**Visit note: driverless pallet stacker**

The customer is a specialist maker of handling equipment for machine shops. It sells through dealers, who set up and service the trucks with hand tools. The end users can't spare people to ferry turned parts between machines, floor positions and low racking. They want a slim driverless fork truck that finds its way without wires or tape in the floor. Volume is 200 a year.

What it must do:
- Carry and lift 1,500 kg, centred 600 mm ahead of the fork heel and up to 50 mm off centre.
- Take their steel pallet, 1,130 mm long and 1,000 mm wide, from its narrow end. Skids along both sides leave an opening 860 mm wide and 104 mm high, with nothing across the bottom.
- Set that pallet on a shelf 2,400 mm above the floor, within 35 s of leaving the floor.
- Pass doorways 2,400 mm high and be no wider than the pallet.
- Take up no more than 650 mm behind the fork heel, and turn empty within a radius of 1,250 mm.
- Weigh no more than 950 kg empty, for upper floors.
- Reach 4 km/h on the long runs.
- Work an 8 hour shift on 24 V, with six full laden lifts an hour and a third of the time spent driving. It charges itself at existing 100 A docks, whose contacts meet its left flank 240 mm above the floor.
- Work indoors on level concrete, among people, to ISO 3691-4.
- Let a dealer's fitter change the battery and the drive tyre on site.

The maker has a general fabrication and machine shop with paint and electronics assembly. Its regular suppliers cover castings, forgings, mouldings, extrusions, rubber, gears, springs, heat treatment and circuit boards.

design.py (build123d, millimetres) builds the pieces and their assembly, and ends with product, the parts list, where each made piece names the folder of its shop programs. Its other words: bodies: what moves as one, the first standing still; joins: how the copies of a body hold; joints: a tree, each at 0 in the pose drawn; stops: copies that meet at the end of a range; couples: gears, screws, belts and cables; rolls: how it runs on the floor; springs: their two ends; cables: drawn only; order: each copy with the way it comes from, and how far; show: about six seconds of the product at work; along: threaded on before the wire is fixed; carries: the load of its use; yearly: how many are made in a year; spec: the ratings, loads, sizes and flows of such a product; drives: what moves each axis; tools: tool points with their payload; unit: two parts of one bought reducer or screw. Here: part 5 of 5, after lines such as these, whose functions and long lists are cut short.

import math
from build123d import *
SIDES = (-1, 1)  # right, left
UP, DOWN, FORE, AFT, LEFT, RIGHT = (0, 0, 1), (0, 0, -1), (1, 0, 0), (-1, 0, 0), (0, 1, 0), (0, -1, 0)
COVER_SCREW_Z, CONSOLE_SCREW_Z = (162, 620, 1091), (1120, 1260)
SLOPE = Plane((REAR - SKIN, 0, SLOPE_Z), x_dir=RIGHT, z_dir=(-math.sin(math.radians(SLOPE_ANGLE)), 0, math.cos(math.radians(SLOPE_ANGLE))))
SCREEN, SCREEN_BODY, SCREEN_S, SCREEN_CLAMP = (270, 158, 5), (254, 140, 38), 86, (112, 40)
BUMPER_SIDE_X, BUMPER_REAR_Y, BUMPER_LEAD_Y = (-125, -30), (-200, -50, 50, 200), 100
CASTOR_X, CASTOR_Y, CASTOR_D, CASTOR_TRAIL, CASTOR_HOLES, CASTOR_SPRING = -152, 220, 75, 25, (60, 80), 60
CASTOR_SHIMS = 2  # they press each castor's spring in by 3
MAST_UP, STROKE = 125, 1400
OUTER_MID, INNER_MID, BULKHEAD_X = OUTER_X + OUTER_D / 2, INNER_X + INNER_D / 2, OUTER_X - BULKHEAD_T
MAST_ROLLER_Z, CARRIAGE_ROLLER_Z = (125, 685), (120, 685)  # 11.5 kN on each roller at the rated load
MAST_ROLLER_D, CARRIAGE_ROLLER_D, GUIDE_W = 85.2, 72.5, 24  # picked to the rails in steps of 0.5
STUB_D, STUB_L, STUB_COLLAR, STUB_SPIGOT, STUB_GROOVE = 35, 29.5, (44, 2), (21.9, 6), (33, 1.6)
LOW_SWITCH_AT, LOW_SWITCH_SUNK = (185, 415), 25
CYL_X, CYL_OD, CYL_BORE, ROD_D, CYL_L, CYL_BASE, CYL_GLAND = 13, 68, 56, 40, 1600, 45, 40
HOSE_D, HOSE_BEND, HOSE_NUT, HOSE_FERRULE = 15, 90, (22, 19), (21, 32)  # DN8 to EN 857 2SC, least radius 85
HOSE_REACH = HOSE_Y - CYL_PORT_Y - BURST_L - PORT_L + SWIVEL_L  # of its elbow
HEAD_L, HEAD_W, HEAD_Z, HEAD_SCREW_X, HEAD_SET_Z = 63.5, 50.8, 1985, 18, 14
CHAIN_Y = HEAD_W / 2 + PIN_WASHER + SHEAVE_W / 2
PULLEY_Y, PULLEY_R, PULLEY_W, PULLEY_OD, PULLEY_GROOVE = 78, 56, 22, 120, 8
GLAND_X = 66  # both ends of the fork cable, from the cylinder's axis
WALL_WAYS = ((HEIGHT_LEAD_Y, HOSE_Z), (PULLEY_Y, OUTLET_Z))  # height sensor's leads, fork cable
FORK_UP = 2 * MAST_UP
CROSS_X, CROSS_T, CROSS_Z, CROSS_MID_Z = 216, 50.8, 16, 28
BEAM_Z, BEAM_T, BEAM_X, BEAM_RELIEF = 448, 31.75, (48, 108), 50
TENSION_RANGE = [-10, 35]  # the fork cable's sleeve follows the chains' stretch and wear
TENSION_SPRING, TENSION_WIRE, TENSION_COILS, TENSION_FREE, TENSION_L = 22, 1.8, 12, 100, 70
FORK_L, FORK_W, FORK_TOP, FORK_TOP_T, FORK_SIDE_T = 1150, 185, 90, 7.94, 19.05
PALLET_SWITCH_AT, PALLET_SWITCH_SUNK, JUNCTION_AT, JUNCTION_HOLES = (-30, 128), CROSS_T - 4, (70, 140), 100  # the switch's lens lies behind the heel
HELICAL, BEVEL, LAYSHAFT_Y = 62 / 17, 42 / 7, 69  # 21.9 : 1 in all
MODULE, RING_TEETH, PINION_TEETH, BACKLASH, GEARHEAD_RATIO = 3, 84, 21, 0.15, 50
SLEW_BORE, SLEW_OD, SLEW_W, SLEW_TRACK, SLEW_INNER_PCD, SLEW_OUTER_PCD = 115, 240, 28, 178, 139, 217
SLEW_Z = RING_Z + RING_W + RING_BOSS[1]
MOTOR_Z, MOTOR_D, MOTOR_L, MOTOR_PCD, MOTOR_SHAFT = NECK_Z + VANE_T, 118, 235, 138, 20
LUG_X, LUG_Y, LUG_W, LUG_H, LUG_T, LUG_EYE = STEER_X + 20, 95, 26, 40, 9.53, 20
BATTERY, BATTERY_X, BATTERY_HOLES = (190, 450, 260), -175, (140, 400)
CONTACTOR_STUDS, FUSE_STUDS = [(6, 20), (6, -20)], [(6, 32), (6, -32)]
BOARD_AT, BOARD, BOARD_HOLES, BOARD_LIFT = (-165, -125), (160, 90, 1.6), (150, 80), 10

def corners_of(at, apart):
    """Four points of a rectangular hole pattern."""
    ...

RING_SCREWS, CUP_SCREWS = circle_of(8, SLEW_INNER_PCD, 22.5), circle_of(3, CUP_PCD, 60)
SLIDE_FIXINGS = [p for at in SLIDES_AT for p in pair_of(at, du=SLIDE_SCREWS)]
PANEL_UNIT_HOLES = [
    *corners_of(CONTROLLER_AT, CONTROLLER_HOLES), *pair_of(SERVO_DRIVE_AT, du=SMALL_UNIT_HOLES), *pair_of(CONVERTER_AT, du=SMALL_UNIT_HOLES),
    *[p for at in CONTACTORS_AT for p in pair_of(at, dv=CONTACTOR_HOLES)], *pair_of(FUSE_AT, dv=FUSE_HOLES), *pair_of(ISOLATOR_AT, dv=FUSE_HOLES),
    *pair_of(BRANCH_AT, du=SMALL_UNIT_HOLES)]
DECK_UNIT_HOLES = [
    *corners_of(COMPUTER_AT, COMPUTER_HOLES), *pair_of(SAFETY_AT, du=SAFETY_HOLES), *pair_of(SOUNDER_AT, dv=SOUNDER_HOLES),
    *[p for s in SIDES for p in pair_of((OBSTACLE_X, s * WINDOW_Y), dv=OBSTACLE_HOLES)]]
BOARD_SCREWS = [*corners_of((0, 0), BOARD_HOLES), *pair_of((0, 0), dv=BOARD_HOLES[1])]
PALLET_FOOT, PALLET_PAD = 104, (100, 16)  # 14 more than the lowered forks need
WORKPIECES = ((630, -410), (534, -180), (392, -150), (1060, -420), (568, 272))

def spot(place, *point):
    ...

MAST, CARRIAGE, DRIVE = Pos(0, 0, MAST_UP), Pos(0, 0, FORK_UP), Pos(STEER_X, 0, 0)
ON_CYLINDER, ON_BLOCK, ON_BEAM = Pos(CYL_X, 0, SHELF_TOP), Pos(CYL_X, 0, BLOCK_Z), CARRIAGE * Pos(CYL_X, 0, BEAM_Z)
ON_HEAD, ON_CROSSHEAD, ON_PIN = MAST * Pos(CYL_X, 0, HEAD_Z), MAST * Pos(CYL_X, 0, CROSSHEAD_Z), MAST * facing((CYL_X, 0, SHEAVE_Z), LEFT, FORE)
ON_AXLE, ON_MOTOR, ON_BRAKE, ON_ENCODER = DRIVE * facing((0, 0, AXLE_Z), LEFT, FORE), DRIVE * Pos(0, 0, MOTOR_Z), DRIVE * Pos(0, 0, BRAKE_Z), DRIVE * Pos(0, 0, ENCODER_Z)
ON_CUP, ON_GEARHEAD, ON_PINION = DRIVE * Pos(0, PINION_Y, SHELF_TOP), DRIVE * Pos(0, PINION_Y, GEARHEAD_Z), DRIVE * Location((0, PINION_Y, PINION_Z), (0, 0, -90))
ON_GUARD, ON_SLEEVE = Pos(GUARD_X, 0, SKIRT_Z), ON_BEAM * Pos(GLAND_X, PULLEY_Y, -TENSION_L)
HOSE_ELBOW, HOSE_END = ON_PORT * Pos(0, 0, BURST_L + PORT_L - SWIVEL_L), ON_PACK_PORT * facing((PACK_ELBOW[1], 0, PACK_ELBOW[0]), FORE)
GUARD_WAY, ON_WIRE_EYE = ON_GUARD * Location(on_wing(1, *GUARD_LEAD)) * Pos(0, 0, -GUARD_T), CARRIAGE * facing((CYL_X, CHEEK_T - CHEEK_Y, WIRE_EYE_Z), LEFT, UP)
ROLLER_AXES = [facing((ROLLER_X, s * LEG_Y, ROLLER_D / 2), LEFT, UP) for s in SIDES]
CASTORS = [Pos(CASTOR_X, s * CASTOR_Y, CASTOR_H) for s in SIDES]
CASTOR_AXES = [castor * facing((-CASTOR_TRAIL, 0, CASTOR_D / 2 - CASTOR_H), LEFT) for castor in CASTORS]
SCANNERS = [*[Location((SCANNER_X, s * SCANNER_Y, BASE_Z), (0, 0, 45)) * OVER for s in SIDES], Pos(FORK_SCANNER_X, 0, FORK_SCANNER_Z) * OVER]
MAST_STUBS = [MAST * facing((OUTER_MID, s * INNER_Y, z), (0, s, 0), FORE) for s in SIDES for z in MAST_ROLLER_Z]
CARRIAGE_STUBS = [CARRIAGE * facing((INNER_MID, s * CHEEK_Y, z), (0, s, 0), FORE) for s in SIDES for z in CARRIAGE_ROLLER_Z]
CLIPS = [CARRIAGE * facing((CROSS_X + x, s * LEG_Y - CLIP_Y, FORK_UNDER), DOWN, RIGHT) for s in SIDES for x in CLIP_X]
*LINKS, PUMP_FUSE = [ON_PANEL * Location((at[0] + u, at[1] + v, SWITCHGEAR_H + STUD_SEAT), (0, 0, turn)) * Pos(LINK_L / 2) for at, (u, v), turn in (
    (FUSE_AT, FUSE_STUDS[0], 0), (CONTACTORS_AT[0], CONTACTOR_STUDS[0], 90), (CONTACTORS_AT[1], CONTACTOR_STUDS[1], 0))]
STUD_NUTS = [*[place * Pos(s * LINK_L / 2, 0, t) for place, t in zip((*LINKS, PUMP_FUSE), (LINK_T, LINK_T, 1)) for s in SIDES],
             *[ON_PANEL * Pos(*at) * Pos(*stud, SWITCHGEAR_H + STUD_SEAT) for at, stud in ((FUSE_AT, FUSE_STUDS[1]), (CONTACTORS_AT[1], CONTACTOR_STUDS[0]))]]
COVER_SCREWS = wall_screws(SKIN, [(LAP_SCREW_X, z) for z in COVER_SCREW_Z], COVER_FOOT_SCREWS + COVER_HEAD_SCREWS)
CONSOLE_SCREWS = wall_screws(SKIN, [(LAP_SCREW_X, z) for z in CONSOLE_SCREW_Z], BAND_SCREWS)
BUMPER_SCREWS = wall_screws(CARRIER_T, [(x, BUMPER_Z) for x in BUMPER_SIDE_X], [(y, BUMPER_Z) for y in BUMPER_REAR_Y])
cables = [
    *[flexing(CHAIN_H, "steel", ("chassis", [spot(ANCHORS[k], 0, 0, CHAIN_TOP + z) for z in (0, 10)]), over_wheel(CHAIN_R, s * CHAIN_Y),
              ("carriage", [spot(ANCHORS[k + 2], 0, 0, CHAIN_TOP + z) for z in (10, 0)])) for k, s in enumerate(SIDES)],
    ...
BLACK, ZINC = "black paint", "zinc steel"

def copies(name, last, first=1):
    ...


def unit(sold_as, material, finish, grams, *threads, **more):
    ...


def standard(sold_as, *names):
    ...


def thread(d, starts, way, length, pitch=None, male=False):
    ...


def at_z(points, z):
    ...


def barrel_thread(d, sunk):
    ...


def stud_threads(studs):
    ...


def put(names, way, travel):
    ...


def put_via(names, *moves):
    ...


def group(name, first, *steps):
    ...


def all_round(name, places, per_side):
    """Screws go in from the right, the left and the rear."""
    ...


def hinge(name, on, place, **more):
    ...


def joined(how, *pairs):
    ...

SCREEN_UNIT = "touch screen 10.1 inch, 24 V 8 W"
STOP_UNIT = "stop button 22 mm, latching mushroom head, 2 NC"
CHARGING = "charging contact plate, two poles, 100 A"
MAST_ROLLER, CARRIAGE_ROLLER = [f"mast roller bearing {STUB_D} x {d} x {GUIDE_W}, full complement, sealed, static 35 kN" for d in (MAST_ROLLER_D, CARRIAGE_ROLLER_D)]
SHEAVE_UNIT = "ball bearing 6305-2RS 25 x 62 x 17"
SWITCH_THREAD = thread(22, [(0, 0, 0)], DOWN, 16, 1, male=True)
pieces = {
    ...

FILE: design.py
    "Mast roller inner ring": unit(MAST_ROLLER, "bearing steel", "steel", 370),
    "Mast roller": unit(MAST_ROLLER, "bearing steel", "steel", 500),
    "Carriage roller inner ring": unit(CARRIAGE_ROLLER, "bearing steel", "steel", 260),
    "Carriage roller": unit(CARRIAGE_ROLLER, "bearing steel", "steel", 310),
    "Pad shim": unit("shim ring DIN 988 12 x 18 x 1", "steel", "steel", 1.1),
    "Stub circlip": unit("shaft circlip DIN 471 35 x 1.5, groove 33 x 1.6", "spring steel", "blackened spring steel", 4),
    "Pin circlip": unit("shaft circlip DIN 471 25 x 1.2, groove 23.9 x 1.3", "spring steel", "blackened spring steel", 1.9),
    "Pin washer": unit("support washer DIN 988 25 x 35 x 2", "spring steel", "steel", 7.4),
    "Sheave bearing inner ring": unit(SHEAVE_UNIT, "bearing steel", "steel", 110),
    "Sheave bearing outer ring": unit(SHEAVE_UNIT, "bearing steel", "steel", 120),
    "Chain end": unit("leaf chain LH1044, 15.875 pitch, 4 x 4, 66 kN", "alloy steel", "steel", 110),
    "Chain pin": unit("headed leaf chain anchor pin 6 x 30, 1.6 mm cross hole", "hardened steel", "steel", 7.8),
    "Chain split pin": unit("opened split pin ISO1234 1.6 x 12, in 6 mm pin, zinc-plated steel", "mild steel", ZINC, 0.2, set=True),
    "Anchor split pin": unit("opened split pin ISO1234 4 x 25, in 16 mm pin, zinc-plated steel", "mild steel", ZINC, 2.9, set=True),
    "Sleeve circlip": unit("shaft circlip DIN 471 12 x 1, groove 11.5 x 1.1", "spring steel", "blackened spring steel", 0.5),
    "Wire eye": unit("eye bolt M6 x 10", "steel", ZINC, 10, thread(6, [(0, 0, 0)], DOWN, 10, male=True)),
    "Cable gland": unit("cable gland M12 x 1.5 for 4 to 7.2 mm cable", "nickel-plated brass", "steel", 20, thread(12, [(0, 0, 0)], DOWN, 8, 1.5, male=True)),
    "Cable cleat": unit("split cable cleat with six ways", "PA6", "black plastic", 40),
    "Cable clip": unit("cable clip for a 4 mm cable, M4", "steel", ZINC, 0.9),
    "Small grommet": unit("rubber grommet for a 10 mm hole, 8 mm panel", "rubber", "black rubber", 1, flexible=True),
    "Cheek grommet": unit("rubber cable bush for a 14 mm hole, 19 mm plate", "rubber", "black rubber", 3, flexible=True),
    "Wall grommet": unit("rubber grommet for a 25 mm hole, 8 mm panel", "rubber", "black rubber", 4, flexible=True),
    "Hose grommet": unit("rubber grommet for a 36 mm hole, 8 mm panel", "rubber", "black rubber", 6, flexible=True),
    "Guard grommet": unit("rubber grommet for a 14 mm hole, 10 mm panel", "rubber", "black rubber", 2, flexible=True),
    "Shelf grommet": unit("rubber cable bush for a 50 mm hole, 25 mm plate", "rubber", "black rubber", 17, flexible=True),
    "Grommet": unit("rubber grommet for a 50 mm hole, 5 mm panel", "rubber", "black rubber", 9, flexible=True),

    "Battery": unit("lithium iron phosphate battery 25.6 V 173 Ah with protection board, thermistors and charging switch", "cells in a steel case", "grey paint", 60000, thread(8, at_z(corners_of((0, 0), BATTERY_HOLES), 0), UP, 16)),
    "Charging base": unit(CHARGING, "PA6-GF30 V0", "black plastic", 170),
    "Charging pad": unit(CHARGING, "copper", "copper", 100, thread(8, [(0, 0, -8)], DOWN, 14, male=True)),
    "Main fuse": unit("fuse holder with ANL fuse 300 A 48 V", "PBT-GF30 V0", "black plastic", 280, stud_threads(FUSE_STUDS)),
    "Pump fuse": unit("ANL fuse 150 A 48 V", "copper and ceramic", "tin", 25),
    "Branch fuses": unit("three-way fuse holder with blade fuses 30 A, 15 A and 5 A, 32 V", "PBT-GF30 V0", "black plastic", 90),
    "Isolator": unit("battery isolator switch 300 A 48 V", "PBT-GF30 V0", "red plastic", 420, stud_threads(FUSE_STUDS)),
    "Contactor": unit("DC contactor 300 A, 600 A peak, with mirror contact, coil 24 V 0.5 A", "PBT-GF30 V0", "black plastic", 700, stud_threads(CONTACTOR_STUDS)),
    "Traction controller": unit("traction motor controller 24 V, 150 A, 350 A peak, CANopen, safe torque off, key input with precharge", "aluminium", "aluminium", 1800),
    "Steering drive": unit("servo drive 24 V, 12 A, 36 A peak, CANopen, safe torque off, key input with precharge", "aluminium", "dark grey paint", 420),
    "Converter": unit("DC converter 18 to 36 V in, 24 V 10 A out, fused", "aluminium", "aluminium", 450),
    "Computer": unit("fanless navigation computer 24 V 40 W with CAN, Wi-Fi and 4G", "aluminium", "dark grey paint", 1400),
    "Safety controller": unit("safety controller 24 V 8 W, PL e, with speed and position monitoring, six 2 A outputs with buffered off-delay and two relay contacts", "PC-ABS V0", "yellow plastic", 550),
    "Sounder": unit("voice sounder 24 V 5 W", "ABS", "black plastic", 220),
    "Junction box": unit("sensor distribution box, four ports, 24 V", "PBT-GF30", "black plastic", 200),
    "Safety scanner": unit("safety laser scanner 270 degrees, 5 m, PL d, 80 x 80 x 95, 24 V 6 W", "aluminium and PC", "black plastic", 800),
    "Obstacle sensor": unit("time-of-flight obstacle sensor 5 V 2 W", "PC", "#4a4a50 plastic", 160),
    "Navigation sensor": unit("2D navigation lidar 270 degrees, 25 m, 24 V 4 W", "aluminium and PC", "dark grey paint", 300),
    "Pallet camera": unit("depth camera 24 V 5 W", "aluminium and glass", "dark grey paint", 380),
    "Height sensor": unit("two-channel draw-wire sensor 3000 mm, PL d, CANopen, 24 V", "aluminium", "dark grey paint", 800),
    "Steering switch": unit("inductive switch M12 x 1, flush, 24 V, NC", "nickel-plated brass", "steel", 30, barrel_thread(12, LUG_T - 1)),
    "Mast low switch": unit("inductive switch M12 x 1, 4 mm, 24 V", "nickel-plated brass", "steel", 35, barrel_thread(12, LOW_SWITCH_SUNK)),
    "Mast top switch": unit("inductive switch M18 x 1, 8 mm, 24 V, NC", "nickel-plated brass", "dark grey paint", 70, barrel_thread(18, 15)),
    "Pallet switch": unit("photoelectric switch M18 x 1, 24 V", "nickel-plated brass", "steel", 80, barrel_thread(18, PALLET_SWITCH_SUNK)),
    "Fork tip sensor": unit("photoelectric sensor M12 x 1, 24 V", "nickel-plated brass", "steel", 30, barrel_thread(12, 38)),
    "Touch screen": unit(SCREEN_UNIT, "aluminium", "aluminium", 950, thread(4, at_z(corners_of((0, 0), [2 * v for v in SCREEN_CLAMP]), -SCREEN_BODY[2]), UP, 10)),
    "Screen frame": unit(SCREEN_UNIT, "ABS", "black plastic", 15),
    "Screen glass": unit(SCREEN_UNIT, "glass", "#c3c69c plastic", 95),
    "Screen gasket": unit(SCREEN_UNIT, "foam", "black rubber", 1),
    "Screen clamp": unit("panel clamp for a touch screen", "steel", ZINC, 130),
    "Stop button": unit(STOP_UNIT, "zinc and PA6", "#cfd6e6 plastic", 70, SWITCH_THREAD),
    "Stop button head": unit(STOP_UNIT, "PA6", "#2f7fd8 plastic", 14),
    "Key switch": unit("key switch 22 mm, 24 V 3 A", "zinc", "chrome", 70, SWITCH_THREAD),
    "Start switch": unit("lever switch 22 mm, spring return, 24 V 3 A", "zinc", "chrome", 60, SWITCH_THREAD),
    "Switch nut": unit("panel nut M22 x 1", "brass", "steel", 7, thread(22, [(0, 0, 0)], UP, 4, 1)),
    "Antenna": unit("puck antenna for Wi-Fi and 4G, M12 x 1 stud", "ABS", "black plastic", 30, barrel_thread(12, 12)),
    "Antenna nut": unit("panel nut M12 x 1", "brass", "steel", 4, thread(12, [(0, 0, 0)], UP, 4, 1)),
    "Light strip": unit("self-adhesive LED strip, red, 24 V 2 W", "silicone", "white plastic", 12),
    "Contact edge": unit("safety contact edge 30 x 21, self-adhesive foot", "rubber EPDM", "black rubber", 640),
    "Board standoff": unit("male-female hexagon standoff M3 x 10 + 6, 5.5 across flats, brass", "brass", "brass", 2.2, thread(3, [(0, 0, 0)], DOWN, 6, male=True), thread(3, [(0, 0, BOARD_LIFT)], DOWN, 6)),

    # the screws of wheel, gears, motors, cylinder, sheave head and anchor block are grade 10.9 or set screws, and go in with thread locker
    **standard("ISO4762 M3x5", "Encoder screw"), **standard("ISO4762 M3x6", "Board screw"), **standard("ISO4762 M4x8", "Deck unit screw", "Screen screw"),
    **standard("ISO4762 M5x8", "Panel unit screw"), **standard("ISO4762 M5x45", "Scanner screw"), **standard("ISO4762 M6x10", "Battery stop screw"),
    **standard("ISO4762 M5x12", "Pinion screw", "Carriage screw", "Charging screw", "Panel screw", "Navigation screw"), **standard("ISO4762 M5x16", "Gearhead screw"), **standard("ISO4762 M4x25", "Cleat screw"),
    **standard("ISO4762 M6x20", "Cup screw", "Height sensor screw"), **standard("ISO4762 M6x60", "Brake screw"), **standard("ISO4762 M6x80", "Pack tie screw"),
    **standard("ISO4762 M8x20", "Battery screw", "Castor screw", "Motor screw"), **standard("ISO4762 M8x30", "Cap screw"), **standard("ISO4762 M8x55", "Ring gear screw"),
    **standard("ISO4762 M10x20", "Wheel screw", "Foot screw", "Pack screw"), **standard("ISO4762 M10x45", "Steering bearing screw"),
    **standard("ISO7380 M5x8", "Cover screw", "Console screw", "Bumper screw", "Box screw"), **standard("ISO7380 M4x8", "Clip screw"), **standard("ISO4762 M6x12", "Post screw"),
    **standard("ISO10642 M5x10", "Slide screw"), **standard("ISO10642 M6x20", "Vane screw"), **standard("ISO10642 M10x50", "Head screw"), **standard("ISO10642 M12x40", "Block screw"),
    **standard("ISO4026 M4x6", "Encoder set screw"), **standard("ISO4026 M8x16", "Rod set screw"), **standard("ISO4032 M8", "Charging nut", "Stud nut"),
    **standard("ISO4032 M16", "Anchor nut"), **standard("ISO4035 M16", "Anchor lock nut"),

    "Pallet": unit("steel pallet 1130 x 1000", "steel", "light grey paint", 45000, prop=True),
    "Workpiece": unit("turned workpiece", "steel", "#b4b4b4 paint", 9400, prop=True),
}

PLACES = ("right lower", "right upper", "left lower", "left upper")
HANDS = ("right", "left")

bodies = {
    "chassis": ["Drive shelf-1"],
    "lift": ["Cylinder rod-1", "Right inner rail-1", "Left inner rail-1", *copies("Rail flange", 2), *copies("Front flange", 2), "Crosshead-1", "Lower tie-1", *copies("Roller stub", 4), *copies("Thrust pad", 4), *copies("Pad shim", 4),
             *copies("Mast roller inner ring", 4), *copies("Stub circlip", 4), "Sheave head-1", "Rod set screw-1", *copies("Head screw", 2), "Sheave pin-1",
             *copies("Sheave bearing inner ring", 4), *copies("Pin washer", 7), *copies("Pin circlip", 3)],
    "carriage": ["Cross plate-1", *copies("Carriage cheek", 2), "Chain beam-1", *copies("Fork top", 2), *copies("Fork side", 4), *copies("Fork nose", 2), *copies("Fork tip sensor", 2),
                 *copies("Carriage roller inner ring", 4), *[c for name in ("Roller stub", "Thrust pad", "Pad shim", "Stub circlip") for c in copies(name, 8, 5)],
                 *[c for name in ("Chain anchor", "Anchor nut", "Anchor lock nut", "Chain end", "Chain pin", "Chain split pin", "Anchor split pin") for c in copies(name, 4, 3)],
                 *copies("Cable clip", len(CLIPS)), *copies("Clip screw", len(CLIPS)), *copies("Cheek grommet", 2),
                 "Wire eye-1", "Tension spring-1", "Pallet switch-1", "Pallet camera-1", "Junction box-1", *copies("Carriage screw", 4), "Pallet-1", *copies("Workpiece", len(WORKPIECES))],
    "steering": ["Gearbox case-1", "Gearbox seal-1", *copies("Gearbox bearing", 2), "Ring gear-1", "Steering bearing inner ring-1", *copies("Ring gear screw", 8), "Steering vane-1", *copies("Vane screw", 6),
                 "Traction stator-1", *copies("Motor screw", 4), "Brake body-1", "Encoder plate-1", *copies("Brake screw", 3), "Encoder-1", *copies("Encoder screw", 2)],
    "traction": ["Gearbox output-1", "Wheel rim-1", "Wheel tyre-1", *copies("Wheel screw", 5)],
    "layshaft": ["Gearbox layshaft-1"],
    "traction rotor": ["Traction rotor-1", "Gearbox input-1", *copies("Motor key", 2), "Brake disc-1", "Encoder hub-1", "Encoder set screw-1"],
    "steering pinion": ["Gearhead output-1", "Steering pinion-1", "Pinion key-1", "Pinion washer-1", "Pinion screw-1"],
    "steering rotor": ["Steering rotor-1"],
    "cable pulley": ["Cable pulley-1"],
    "tensioner": ["Tension sleeve-1", "Sleeve circlip-1", "Cable gland-2"],
    **{f"{hand} sheave": [f"Sheave-{k}", *copies("Sheave bearing outer ring", 2 * k, 2 * k - 1)] for k, hand in enumerate(HANDS, 1)},
    **{f"{hand} load roller": [f"Roller core-{k}", f"Roller tyre-{k}", *copies("Roller bearing outer ring", 2 * k, 2 * k - 1)] for k, hand in enumerate(HANDS, 1)},
    **{f"{hand} castor": [f"Castor fork-{k}"] for k, hand in enumerate(HANDS, 1)},
    **{f"{hand} castor wheel": [f"Castor wheel-{k}"] for k, hand in enumerate(HANDS, 1)},
    **{f"{place} mast roller": [f"Mast roller-{k}"] for k, place in enumerate(PLACES, 1)},
    **{f"{place} carriage roller": [f"Carriage roller-{k}"] for k, place in enumerate(PLACES, 1)},
}

INNER_RAILS, SIDE_PLATES, FRONT_PLATES = [[f"{hand} {name}-1" for hand in ("Right", "Left")] for name in ("inner rail", "side plate", "front plate")]

joins = [
    # MAG fillet welds; the stubs are plug welded from behind and dressed flush, and the thin covers are TIG welded
    *joined("weld", ("Bulkhead-1", "Drive shelf-1"), ("Battery tray-1", "Bulkhead-1"), ("Top deck-1", "Bulkhead-1"), ("Post pad-1", "Bulkhead-1"), ("Wheel guard-1", "Drive shelf-1"), ("Cover rail-1", "Top deck-1"), ("Cover rail-2", "Drive shelf-1"),
            ("Anchor ledge-1", "Top tie-1"), ("Scanner shelf-1", "Wheel guard-1"), ("Console band-1", "Console panel-1"), ("Box lid-1", "Sensor box-1"), ("Box floor-1", "Sensor box-1")),
    *[j for k, side, front, inner in zip((1, 2), SIDE_PLATES, FRONT_PLATES, INNER_RAILS) for j in joined(
        "weld", *[(f"Outer rail-{k}", other) for other in ("Drive shelf-1", "Bulkhead-1", "Wheel guard-1", "Top tie-1", f"Leg-{k}", f"Knee-{k}", f"Base plate-{k}", front)],
        *[(f"Leg-{k}", other) for other in (f"Knee-{k}", f"Foot guard-{k}")], (f"Stop lug-{k}", "Drive shelf-1"), (f"Base plate-{k}", "Skirt-1"),
        *[(side, other) for other in (front, "Drive shelf-1", f"Base plate-{k}", "Top deck-1", "Skirt-1", *copies("Cover rail", 2))],
        *[(inner, other) for other in ("Crosshead-1", "Lower tie-1", f"Rail flange-{k}", f"Front flange-{k}", f"Roller stub-{2 * k - 1}", f"Roller stub-{2 * k}")],
        *[(f"Carriage cheek-{k}", other) for other in ("Cross plate-1", "Chain beam-1", f"Roller stub-{2 * k + 3}", f"Roller stub-{2 * k + 4}")],
        (f"Fork top-{k}", "Cross plate-1"), (f"Fork nose-{k}", f"Fork top-{k}"),
        *[(fork_side, other) for fork_side in copies("Fork side", 2 * k, 2 * k - 1) for other in (f"Fork top-{k}", "Cross plate-1")])],
    *[j for k in (1, 2, 3, 4) for j in joined(
        "press", (f"Roller bearing outer ring-{k}", f"Roller core-{(k + 1) // 2}"), (f"Sheave bearing outer ring-{k}", f"Sheave-{(k + 1) // 2}"), (f"Sheave bearing inner ring-{k}", "Sheave pin-1"),
        (f"Mast roller inner ring-{k}", f"Roller stub-{k}"), (f"Carriage roller inner ring-{k}", f"Roller stub-{k + 4}"))],
    *joined("press", *[(f"Axle pin-{k}", f"Leg-{k}") for k in (1, 2)], *[(f"Thrust pad-{k}", f"Roller stub-{k}") for k in range(1, 9)],
            ("Motor key-1", "Traction rotor-1"), ("Motor key-2", "Traction rotor-1"), ("Pinion key-1", "Gearhead output-1")),
    *joined("snap", *[(f"Stub circlip-{k}", f"Roller stub-{k}") for k in range(1, 9)], *[(clip, "Sheave pin-1") for clip in copies("Pin circlip", 3)], *[(g, "Top deck-1") for g in copies("Grommet", 2)],
            ("Small grommet-1", "Skirt-1"), *[(g, "Bulkhead-1") for g in copies("Wall grommet", len(WALL_WAYS))], *[(g, "Drive shelf-1") for g in copies("Shelf grommet", 2)],
            ("Hose grommet-1", "Bulkhead-1"), ("Guard grommet-1", "Wheel guard-1"), ("Sleeve circlip-1", "Tension sleeve-1"), *[(f"Cheek grommet-{k}", f"Carriage cheek-{k}") for k in (1, 2)]),
    *joined("glue", ("Contact edge-1", "Bumper carrier-1"), ("Box pane-1", "Sensor box-1"), *[(c, "Console band-1") for c in copies("Light lens", 2) + copies("Light strip", 2)]),
    *joined("clamp", ("Cylinder cap-1", "Cylinder barrel-1")),
    *joined("rests", *[("Pallet-1", top) for top in copies("Fork top", 2)], *[(w, "Pallet-1") for w in copies("Workpiece", len(WORKPIECES))]),
]

SLOPE_OUT, SLOPE_IN = tuple(SLOPE.z_dir), tuple(-SLOPE.z_dir)
OUT_AFT = (-300, 0, 0)
OUTWARD = list(zip((1, 2), (RIGHT, LEFT)))


def guide_rollers(name, first_stub):
    """Rollers, circlips, shims and thrust pads go on four stubs."""
    steps = []
    for k, way in OUTWARD:
        stubs = (first_stub + 2 * k - 1, first_stub + 2 * k - 2)
        steps += [put([f"{name} inner ring-{n}", f"{name}-{n}"], way, 40) for n in (2 * k - 1, 2 * k)]
        steps += [put(copies(piece, *stubs), way, 20) for piece in ("Stub circlip", "Pad shim", "Thrust pad")]
    return steps


def chain_anchors(last):
    steps = []
    for k, way in zip((last - 1, last), (RIGHT, LEFT)):
        steps += [group(f"anchor {k}", f"Chain anchor-{k}", put(f"Anchor lock nut-{k}", DOWN, 70), put(f"Chain end-{k}", UP, 25), put(f"Chain pin-{k}", way, 35), put(f"Chain split pin-{k}", FORE, 15)),
                  put(f"@anchor {k}", UP, 75), put(f"Anchor nut-{k}", DOWN, 35), put(f"Anchor split pin-{k}", FORE, 30)]
    return steps


order = [
    # chassis and outer mast
    {"put": ["Drive shelf-1"]}, put(copies("Stop lug", 2), UP, 30), put(copies("Outer rail", 2), FORE, 200), put("Bulkhead-1", UP, 100), put("Top tie-1", AFT, 50), put("Anchor ledge-1", FORE, 150),
    put("Wheel guard-1", DOWN, 320), put("Scanner shelf-1", FORE, 100),
    put(copies("Leg", 2), DOWN, 50), *[put(f"Knee-{k}", way, 100) for k, way in OUTWARD], put(copies("Base plate", 2), AFT, 300),
    put("Battery tray-1", AFT, 100), put("Post pad-1", AFT, 50), put("Top deck-1", AFT, 150),
    *[put(name, way, 160) for names in (FRONT_PLATES, SIDE_PLATES) for name, way in zip(names, (RIGHT, LEFT))], put("Skirt-1", AFT, 200), put(copies("Cover rail", 2), AFT, 200),
    *[put(f"Foot guard-{k}", way, 100) for k, way in OUTWARD],
    # passive wheels and low sensors
    *[step for k in (1, 2) for step in (
        group(f"load roller {k}", [f"Roller core-{k}", f"Roller tyre-{k}"],
              *[put([f"Roller bearing inner ring-{n}", f"Roller bearing outer ring-{n}"], way, 30) for n, way in ((2 * k - 1, RIGHT), (2 * k, LEFT))]),
        put(f"@load roller {k}", UP, 100), put(copies("Roller shim", 2 * k, 2 * k - 1), UP, 60), put(f"Roller axle-{k}", LEFT, 140), put(f"Axle pin-{k}", UP, 60),
        *[put(f"Castor shim-{k + 2 * n}", DOWN, 160) for n in reversed(range(CASTOR_SHIMS))], put([f"Castor plate-{k}", f"Castor fork-{k}", f"Castor wheel-{k}"], DOWN, 160))],
    put(copies("Castor screw", 8), DOWN, 90), put(copies("Safety scanner", len(SCANNERS)), DOWN, 160), put(copies("Scanner screw", 4 * len(SCANNERS)), DOWN, 110),
    put("Cable cleat-1", DOWN, 30), put(copies("Cleat screw", 2), DOWN, 40), put("Mast low switch-1", AFT, 40),
    put("Small grommet-1", FORE, 20), put(copies("Wall grommet", len(WALL_WAYS)), AFT, 20), put(copies("Shelf grommet", 2), UP, 40),
    put("Hose grommet-1", AFT, 20), put("Guard grommet-1", tuple(GUARD_WAY.z_axis.direction), 20),
    put(copies("Battery slide", 2), UP, 60), put(copies("Slide screw", len(SLIDE_FIXINGS)), UP, 20),
    put("Battery-1", AFT, 250), put(copies("Battery screw", 4), DOWN, 30), put("Battery stop-1", AFT, 50), put(copies("Battery stop screw", 2), DOWN, 20),
    # drive and steering
    group("drive unit", ["Gearbox case-1", "Gearbox input-1", "Gearbox layshaft-1", "Gearbox output-1", "Gearbox seal-1", *copies("Gearbox bearing", 2)],
          put(["Wheel rim-1", "Wheel tyre-1"], RIGHT, 100), put(copies("Wheel screw", 5), RIGHT, 70), put("Ring gear-1", UP, 100),
          put(["Steering bearing inner ring-1", "Steering bearing outer ring-1"], UP, 100), put(copies("Ring gear screw", 8), UP, 100)),
    put_via("@drive unit", (0, 0, -100), (4, 0, 0), (0, 0, -300)), put_via("Steering bearing screw-1", (0, 0, 100), (300, 0, 0)), put_via(copies("Steering bearing screw", 6, 2), (0, 0, 100), OUT_AFT),
    put_via(copies("Steering switch", 2), (12, 0, 0), (0, 0, 60), OUT_AFT),
    put_via("Steering vane-1", (0, 0, 40), OUT_AFT), put(copies("Vane screw", 6), UP, 40),
    group("traction motor", ["Traction stator-1", "Traction rotor-1"], put(copies("Motor key", 2), FORE, 20), put("Brake disc-1", UP, 100), put("Brake body-1", UP, 100),
          put("Encoder plate-1", UP, 50), put(copies("Brake screw", 3), UP, 70), put(["Encoder-1", "Encoder hub-1"], UP, 50), put(copies("Encoder screw", 2), UP, 40), put("Encoder set screw-1", FORE, 50)),
    put_via("@traction motor", (0, 0, 55), OUT_AFT), *[put_via(copies("Motor screw", last, last - 1), (0, 0, 60), (0, s * 30, 0), OUT_AFT) for last, s in ((2, 1), (4, -1))],
    group("steering motor", "Motor cup-1", put(["Gearhead case-1", "Gearhead output-1", "Steering stator-1", "Steering rotor-1"], UP, 90), put(copies("Gearhead screw", 4), DOWN, 40),
          put("Pinion key-1", RIGHT, 20), put("Steering pinion-1", DOWN, 40), put("Pinion washer-1", DOWN, 10), put("Pinion screw-1", DOWN, 20)),
    put("@steering motor", UP, 100), put_via(copies("Cup screw", len(CUP_SCREWS)), (0, 0, 30), OUT_AFT),
    # cylinder, inner mast and carriage
    put(["Cylinder barrel-1", "Cylinder rod-1"], UP, 40), put("Foot washer-1", DOWN, 20), put("Foot screw-1", DOWN, 40), put("Burst valve-1", LEFT, 20), put("Hose elbow-1", LEFT, 20),
    put("Height sensor-1", UP, 20), put(copies("Height sensor screw", 2), UP, 30),
    group("sheave head", "Sheave head-1", put("Sheave pin-1", LEFT, 200),
          *[step for k, way in OUTWARD for step in (
              group(f"sheave {k}", f"Sheave-{k}", put([f"Sheave bearing inner ring-{2 * k - 1}", f"Sheave bearing outer ring-{2 * k - 1}"], RIGHT, 30),
                    put(f"Pin washer-{3 * k - 1}", LEFT, 30), put([f"Sheave bearing inner ring-{2 * k}", f"Sheave bearing outer ring-{2 * k}"], LEFT, 30)),
              put(f"Pin washer-{k + 2}", way, 90), put(f"@sheave {k}", way, 90), put(f"Pin washer-{5 * k - 4}", way, 50), put(f"Pin circlip-{k}", way, 50))],
          put("Cable pulley-1", LEFT, 40), put("Pin washer-7", LEFT, 20), put("Pin circlip-3", LEFT, 20)),
    group("carriage", "Cross plate-1", put(copies("Carriage cheek", 2), AFT, 50), put("Chain beam-1", AFT, 200), put(copies("Fork top", 2), FORE, 80), put(copies("Fork side", 4), DOWN, 100),
          put(copies("Fork nose", 2), FORE, 60), *[put(copies("Roller stub", 2 * k + 4, 2 * k + 3), way, 20) for k, way in OUTWARD], *guide_rollers("Carriage roller", 5),
          put(copies("Fork tip sensor", 2), FORE, 80), put("Pallet switch-1", AFT, 70), put("Pallet camera-1", AFT, 60), put("Junction box-1", AFT, 20), put(copies("Carriage screw", 4), AFT, 30),
          *[put(f"Cheek grommet-{k}", way, 25) for k, way in OUTWARD], put(copies("Cable clip", len(CLIPS)), DOWN, 70), put(copies("Clip screw", len(CLIPS)), DOWN, 70),
          put("Wire eye-1", LEFT, 20), *chain_anchors(4),
          group("tensioner", "Tension sleeve-1", put("Cable gland-2", DOWN, 20), put("Tension spring-1", UP, 130)), put("@tensioner", DOWN, 120), put("Sleeve circlip-1", UP, 20)),
    group("inner mast", "Crosshead-1", put(INNER_RAILS, DOWN, 50), *[put([f"Rail flange-{k}", f"Front flange-{k}"], way, 30) for k, way in OUTWARD], put("Lower tie-1", AFT, 30),
          *[put(copies("Roller stub", 2 * k, 2 * k - 1), way, 20) for k, way in OUTWARD], *guide_rollers("Mast roller", 1),
          put("@sheave head", FORE, 200), put(copies("Head screw", 2), UP, 70), put("@carriage", DOWN, 850)),
    put("@inner mast", UP, 2200), put("Rod set screw-1", FORE, 40),
    group("anchor block", "Anchor block-1", put("Cable gland-1", UP, 20), *chain_anchors(2)),
    put_via("@anchor block", (0, 0, -200), OUT_AFT), put(copies("Block screw", 2), AFT, 50), put("Cylinder cap-1", FORE, 60), put(copies("Cap screw", 2), FORE, 40),
    # supply and electrics
    group("power pack", ["Pump and manifold-1", "Pump motor-1", "Oil tank-1"], put(copies("Pack tie screw", 2), UP, 220), put("Pack elbow-1", RIGHT, 20)),
    put("@power pack", AFT, 350), put(copies("Pack screw", 2), FORE, 30), put("Hose end-1", DOWN, 20),
    group("charging plate", ["Charging base-1", *copies("Charging pad", 2)], put(copies("Charging nut", 2), RIGHT, 20)), put("@charging plate", LEFT, 40), put(copies("Charging screw", 2), LEFT, 20),
    group("panel", "Electrical panel-1", put(["Traction controller-1", "Steering drive-1", "Converter-1", *copies("Contactor", 2), "Main fuse-1", "Branch fuses-1", "Isolator-1"], AFT, 30),
          put(copies("Panel unit screw", len(PANEL_UNIT_HOLES)), AFT, 20), put([*copies("Copper link", len(LINKS)), "Pump fuse-1"], AFT, 30), put(copies("Stud nut", len(STUD_NUTS)), AFT, 30)),
    put("@panel", AFT, 350), put(copies("Panel screw", 4), AFT, 30),
    put(copies("Grommet", 2), UP, 20), put(["Computer-1", "Safety controller-1", "Sounder-1", *copies("Obstacle sensor", 2)], UP, 80), put(copies("Deck unit screw", len(DECK_UNIT_HOLES)), UP, 20),
    put(copies("Board standoff", len(BOARD_SCREWS)), UP, 20), put("Vehicle board-1", UP, 20), put(copies("Board screw", len(BOARD_SCREWS)), UP, 20),
    # sensors on the mast, console and covers
    group("post", "Sensor post-1", put("Mast top switch-1", FORE, 30)), put("@post", AFT, 250), put(copies("Post screw", 2), AFT, 60),
    put("Navigation sensor-1", AFT, 30), put(copies("Navigation screw", 2), AFT, 20),
    group("sensor box", "Sensor box-1", put("Box lid-1", UP, 20), put("Box floor-1", DOWN, 20), put("Box pane-1", FORE, 80)), put("@sensor box", AFT, 120), put(copies("Box screw", 4), AFT, 20),
    group("console", "Console band-1", put("Console panel-1", UP, 50), put(["Touch screen-1", "Screen frame-1", "Screen glass-1", "Screen gasket-1"], SLOPE_OUT, 60), put(copies("Screen clamp", 2), SLOPE_IN, 60),
          put(copies("Screen screw", 4), SLOPE_IN, 20), *[put([f"Stop button-{k}", f"Stop button head-{k}"], SLOPE_OUT, 60) for k in (1, 2)], put(["Key switch-1", "Start switch-1"], SLOPE_OUT, 60),
          put(copies("Switch nut", 4), SLOPE_IN, 50), put("Antenna-1", UP, 20), put("Antenna nut-1", DOWN, 20), put(copies("Light strip", 2), FORE, 20), put(copies("Light lens", 2), AFT, 20)),
    put("@console", AFT, 320), *all_round("Console screw", CONSOLE_SCREWS, len(CONSOLE_SCREW_Z)),
    put("Bumper carrier-1", AFT, 320), *all_round("Bumper screw", BUMPER_SCREWS, len(BUMPER_SIDE_X)),
    {"put": ["Contact edge-1"], "in_place": "wound"},  # laid round the carrier off its roll, half a turn
    put("Cover-1", AFT, 200), *all_round("Cover screw", COVER_SCREWS, len(COVER_SCREW_Z)),
    put("Pallet-1", UP, 150), put(copies("Workpiece", len(WORKPIECES)), UP, 50),
]

LIFT_RANGE, STEER_RANGE = [-MAST_UP, STROKE - MAST_UP], [-90, 90]
LOAD_CENTRE = (CROSS_X + CROSS_T + 600, 0, FORK_TOP + FORK_UP)

joints = [
    hinge("steering", "chassis", DRIVE * Pos(0, 0, SLEW_Z + SLEW_W / 2), range=STEER_RANGE),
    hinge("traction", "steering", ON_AXLE * Pos(0, 0, 76)),
    {"name": "lift", "type": "slide", "on": "chassis", "moves": "lift", "at": [CYL_X, 0, HEAD_Z], "axis": list(UP), "range": LIFT_RANGE},
    {"name": "carriage", "type": "slide", "on": "lift", "moves": "carriage", "at": [INNER_MID, 0, FORK_UP + sum(CARRIAGE_ROLLER_Z) / 2], "axis": list(UP), "range": LIFT_RANGE},
    hinge("layshaft", "steering", DRIVE * Pos(0, LAYSHAFT_Y, 215)),
    hinge("traction rotor", "steering", ON_MOTOR * Pos(0, 0, MOTOR_L / 2)),
    hinge("steering pinion", "chassis", ON_GEARHEAD),
    hinge("steering rotor", "chassis", ON_GEARHEAD * Pos(0, 0, 140)),
    hinge("cable pulley", "lift", ON_PIN * Pos(0, 0, PULLEY_Y)),
    {"name": "tensioner", "type": "slide", "on": "carriage", "moves": "tensioner", "at": list(spot(ON_BEAM, GLAND_X, PULLEY_Y, BEAM_T / 2)), "axis": list(UP), "range": TENSION_RANGE,
     "holds_by": "load"},  # the fork cable holds it against its spring
    *[hinge(f"{hand} sheave", "lift", ON_PIN * Pos(0, 0, s * CHAIN_Y)) for hand, s in zip(HANDS, SIDES)],
    *[hinge(f"{place} mast roller", "lift", stub * Pos(0, 0, STUB_COLLAR[1] + GUIDE_W / 2)) for place, stub in zip(PLACES, MAST_STUBS)],
    *[hinge(f"{place} carriage roller", "carriage", stub * Pos(0, 0, STUB_COLLAR[1] + GUIDE_W / 2)) for place, stub in zip(PLACES, CARRIAGE_STUBS)],
    *[hinge(f"{hand} load roller", "chassis", axis) for hand, axis in zip(HANDS, ROLLER_AXES)],
    *[hinge(f"{hand} castor", "chassis", castor * Pos(0, 0, -CASTOR_SPRING - 4)) for hand, castor in zip(HANDS, CASTORS)],
    *[hinge(f"{hand} castor wheel", f"{hand} castor", axis) for hand, axis in zip(HANDS, CASTOR_AXES)],
]

product = {
    "name": "Driverless pallet stacker, 1500 kg",
    "yearly": 200,
    "pieces": pieces,
    "bodies": bodies,
    "joins": joins,
    "joints": joints,

    # the steering's range is the drive's; its switches trip at 92 degrees and the vane meets the lugs at 93
    "stops": [*[{"joint": "lift", "at": at, "between": ["Cylinder rod-1", "Cylinder barrel-1"]} for at in LIFT_RANGE],
              *[{"joint": "tensioner", "at": at, "between": [stop, "Chain beam-1"]} for at, stop in zip(TENSION_RANGE, ("Sleeve circlip-1", "Tension sleeve-1"))]],
    "springs": [{"copy": "Tension spring-1", "from": ["carriage", list(spot(ON_SLEEVE, 0, 0, TENSION_L))], "to": ["tensioner", list(spot(ON_SLEEVE, 0, 0, 0))]}],
    "couples": [
        {"follows": "carriage", "drive": "lift", "ratio": 1, "cable": True},  # by the two leaf chains
        {"follows": "steering pinion", "drive": "steering", "ratio": -RING_TEETH / PINION_TEETH, "between": ["Steering pinion-1", "Ring gear-1"]},
        {"follows": "steering rotor", "drive": "steering pinion", "ratio": GEARHEAD_RATIO, "between": ["Steering rotor-1", "Gearhead output-1"], "unit": True},
        {"follows": "layshaft", "drive": "traction", "ratio": BEVEL, "between": ["Gearbox layshaft-1", "Gearbox output-1"], "unit": True},
        {"follows": "traction rotor", "drive": "layshaft", "ratio": -HELICAL, "between": ["Gearbox input-1", "Gearbox layshaft-1"], "unit": True}],
    "drives": [
        # 7.1 N m x 21.9 x 0.93; 1.25 m/s
        {"joint": "traction", "by": ["Traction stator-1", "Traction rotor-1"], "rated": 145, "peak": 400, "speed": 623, "brake": True},
        # 0.64 N m x 50 x 4 x 0.86; 3000 rpm
        {"joint": "steering", "by": ["Steering stator-1", "Steering rotor-1"], "rated": 110, "peak": 250, "speed": 90},
        # 145 and 180 bar on a bore of 56; 7.7 l/min; it has no brake: the manifold's check valve holds the load
        {"joint": "lift", "by": ["Cylinder barrel-1", "Cylinder rod-1"], "rated": 35700, "peak": 44000, "speed": 52, "brake": True}],
    "tools": [{"on": "Fork top-1", "at": list(LOAD_CENTRE), "payload_kg": 1500}],
    "carries": [{"on": copies("Fork top", 2), "newtons": 14715}],
    "rolls": {"along": list(FORE), "driven_by": "traction",
              "wheels": [["traction", "Wheel tyre-1"], *[[f"{hand} {joint}", f"{wheel}-{k}"] for k, hand in enumerate(HANDS, 1) for joint, wheel in (("load roller", "Roller tyre"), ("castor wheel", "Castor wheel"))]]},
    "cables": cables,
    "order": order,
    "show": [{"move": {"steering": 60}, "seconds": 0.6}, {"move": {"steering": 0}, "seconds": 0.6}, {"move": {"traction": 300}, "seconds": 0.9}, {"move": {"lift": 1200}, "seconds": 1.8},
             {"move": {"lift": (PALLET_FOOT - FORK_TOP - FORK_UP) / 2}, "seconds": 1.6}, {"move": {"lift": 0}, "seconds": 0.5}, {"move": {"traction": 0}, "seconds": 0.9}],
    "spec": {"grams": 800000, "volts": 24, "run_hours": 8,
             "flows": [{"of": "hydraulic oil", "bar": 180, "bore": 8, "in": list(spot(HOSE_ELBOW, HOSE_REACH - HOSE_NUT[1] + HOSE_FERRULE[1] - 3, 0, HOSE_REACH)),
                        "out": list(spot(ON_CYLINDER, 0, 0, CYL_BASE + MAST_UP / 2))}]},
}
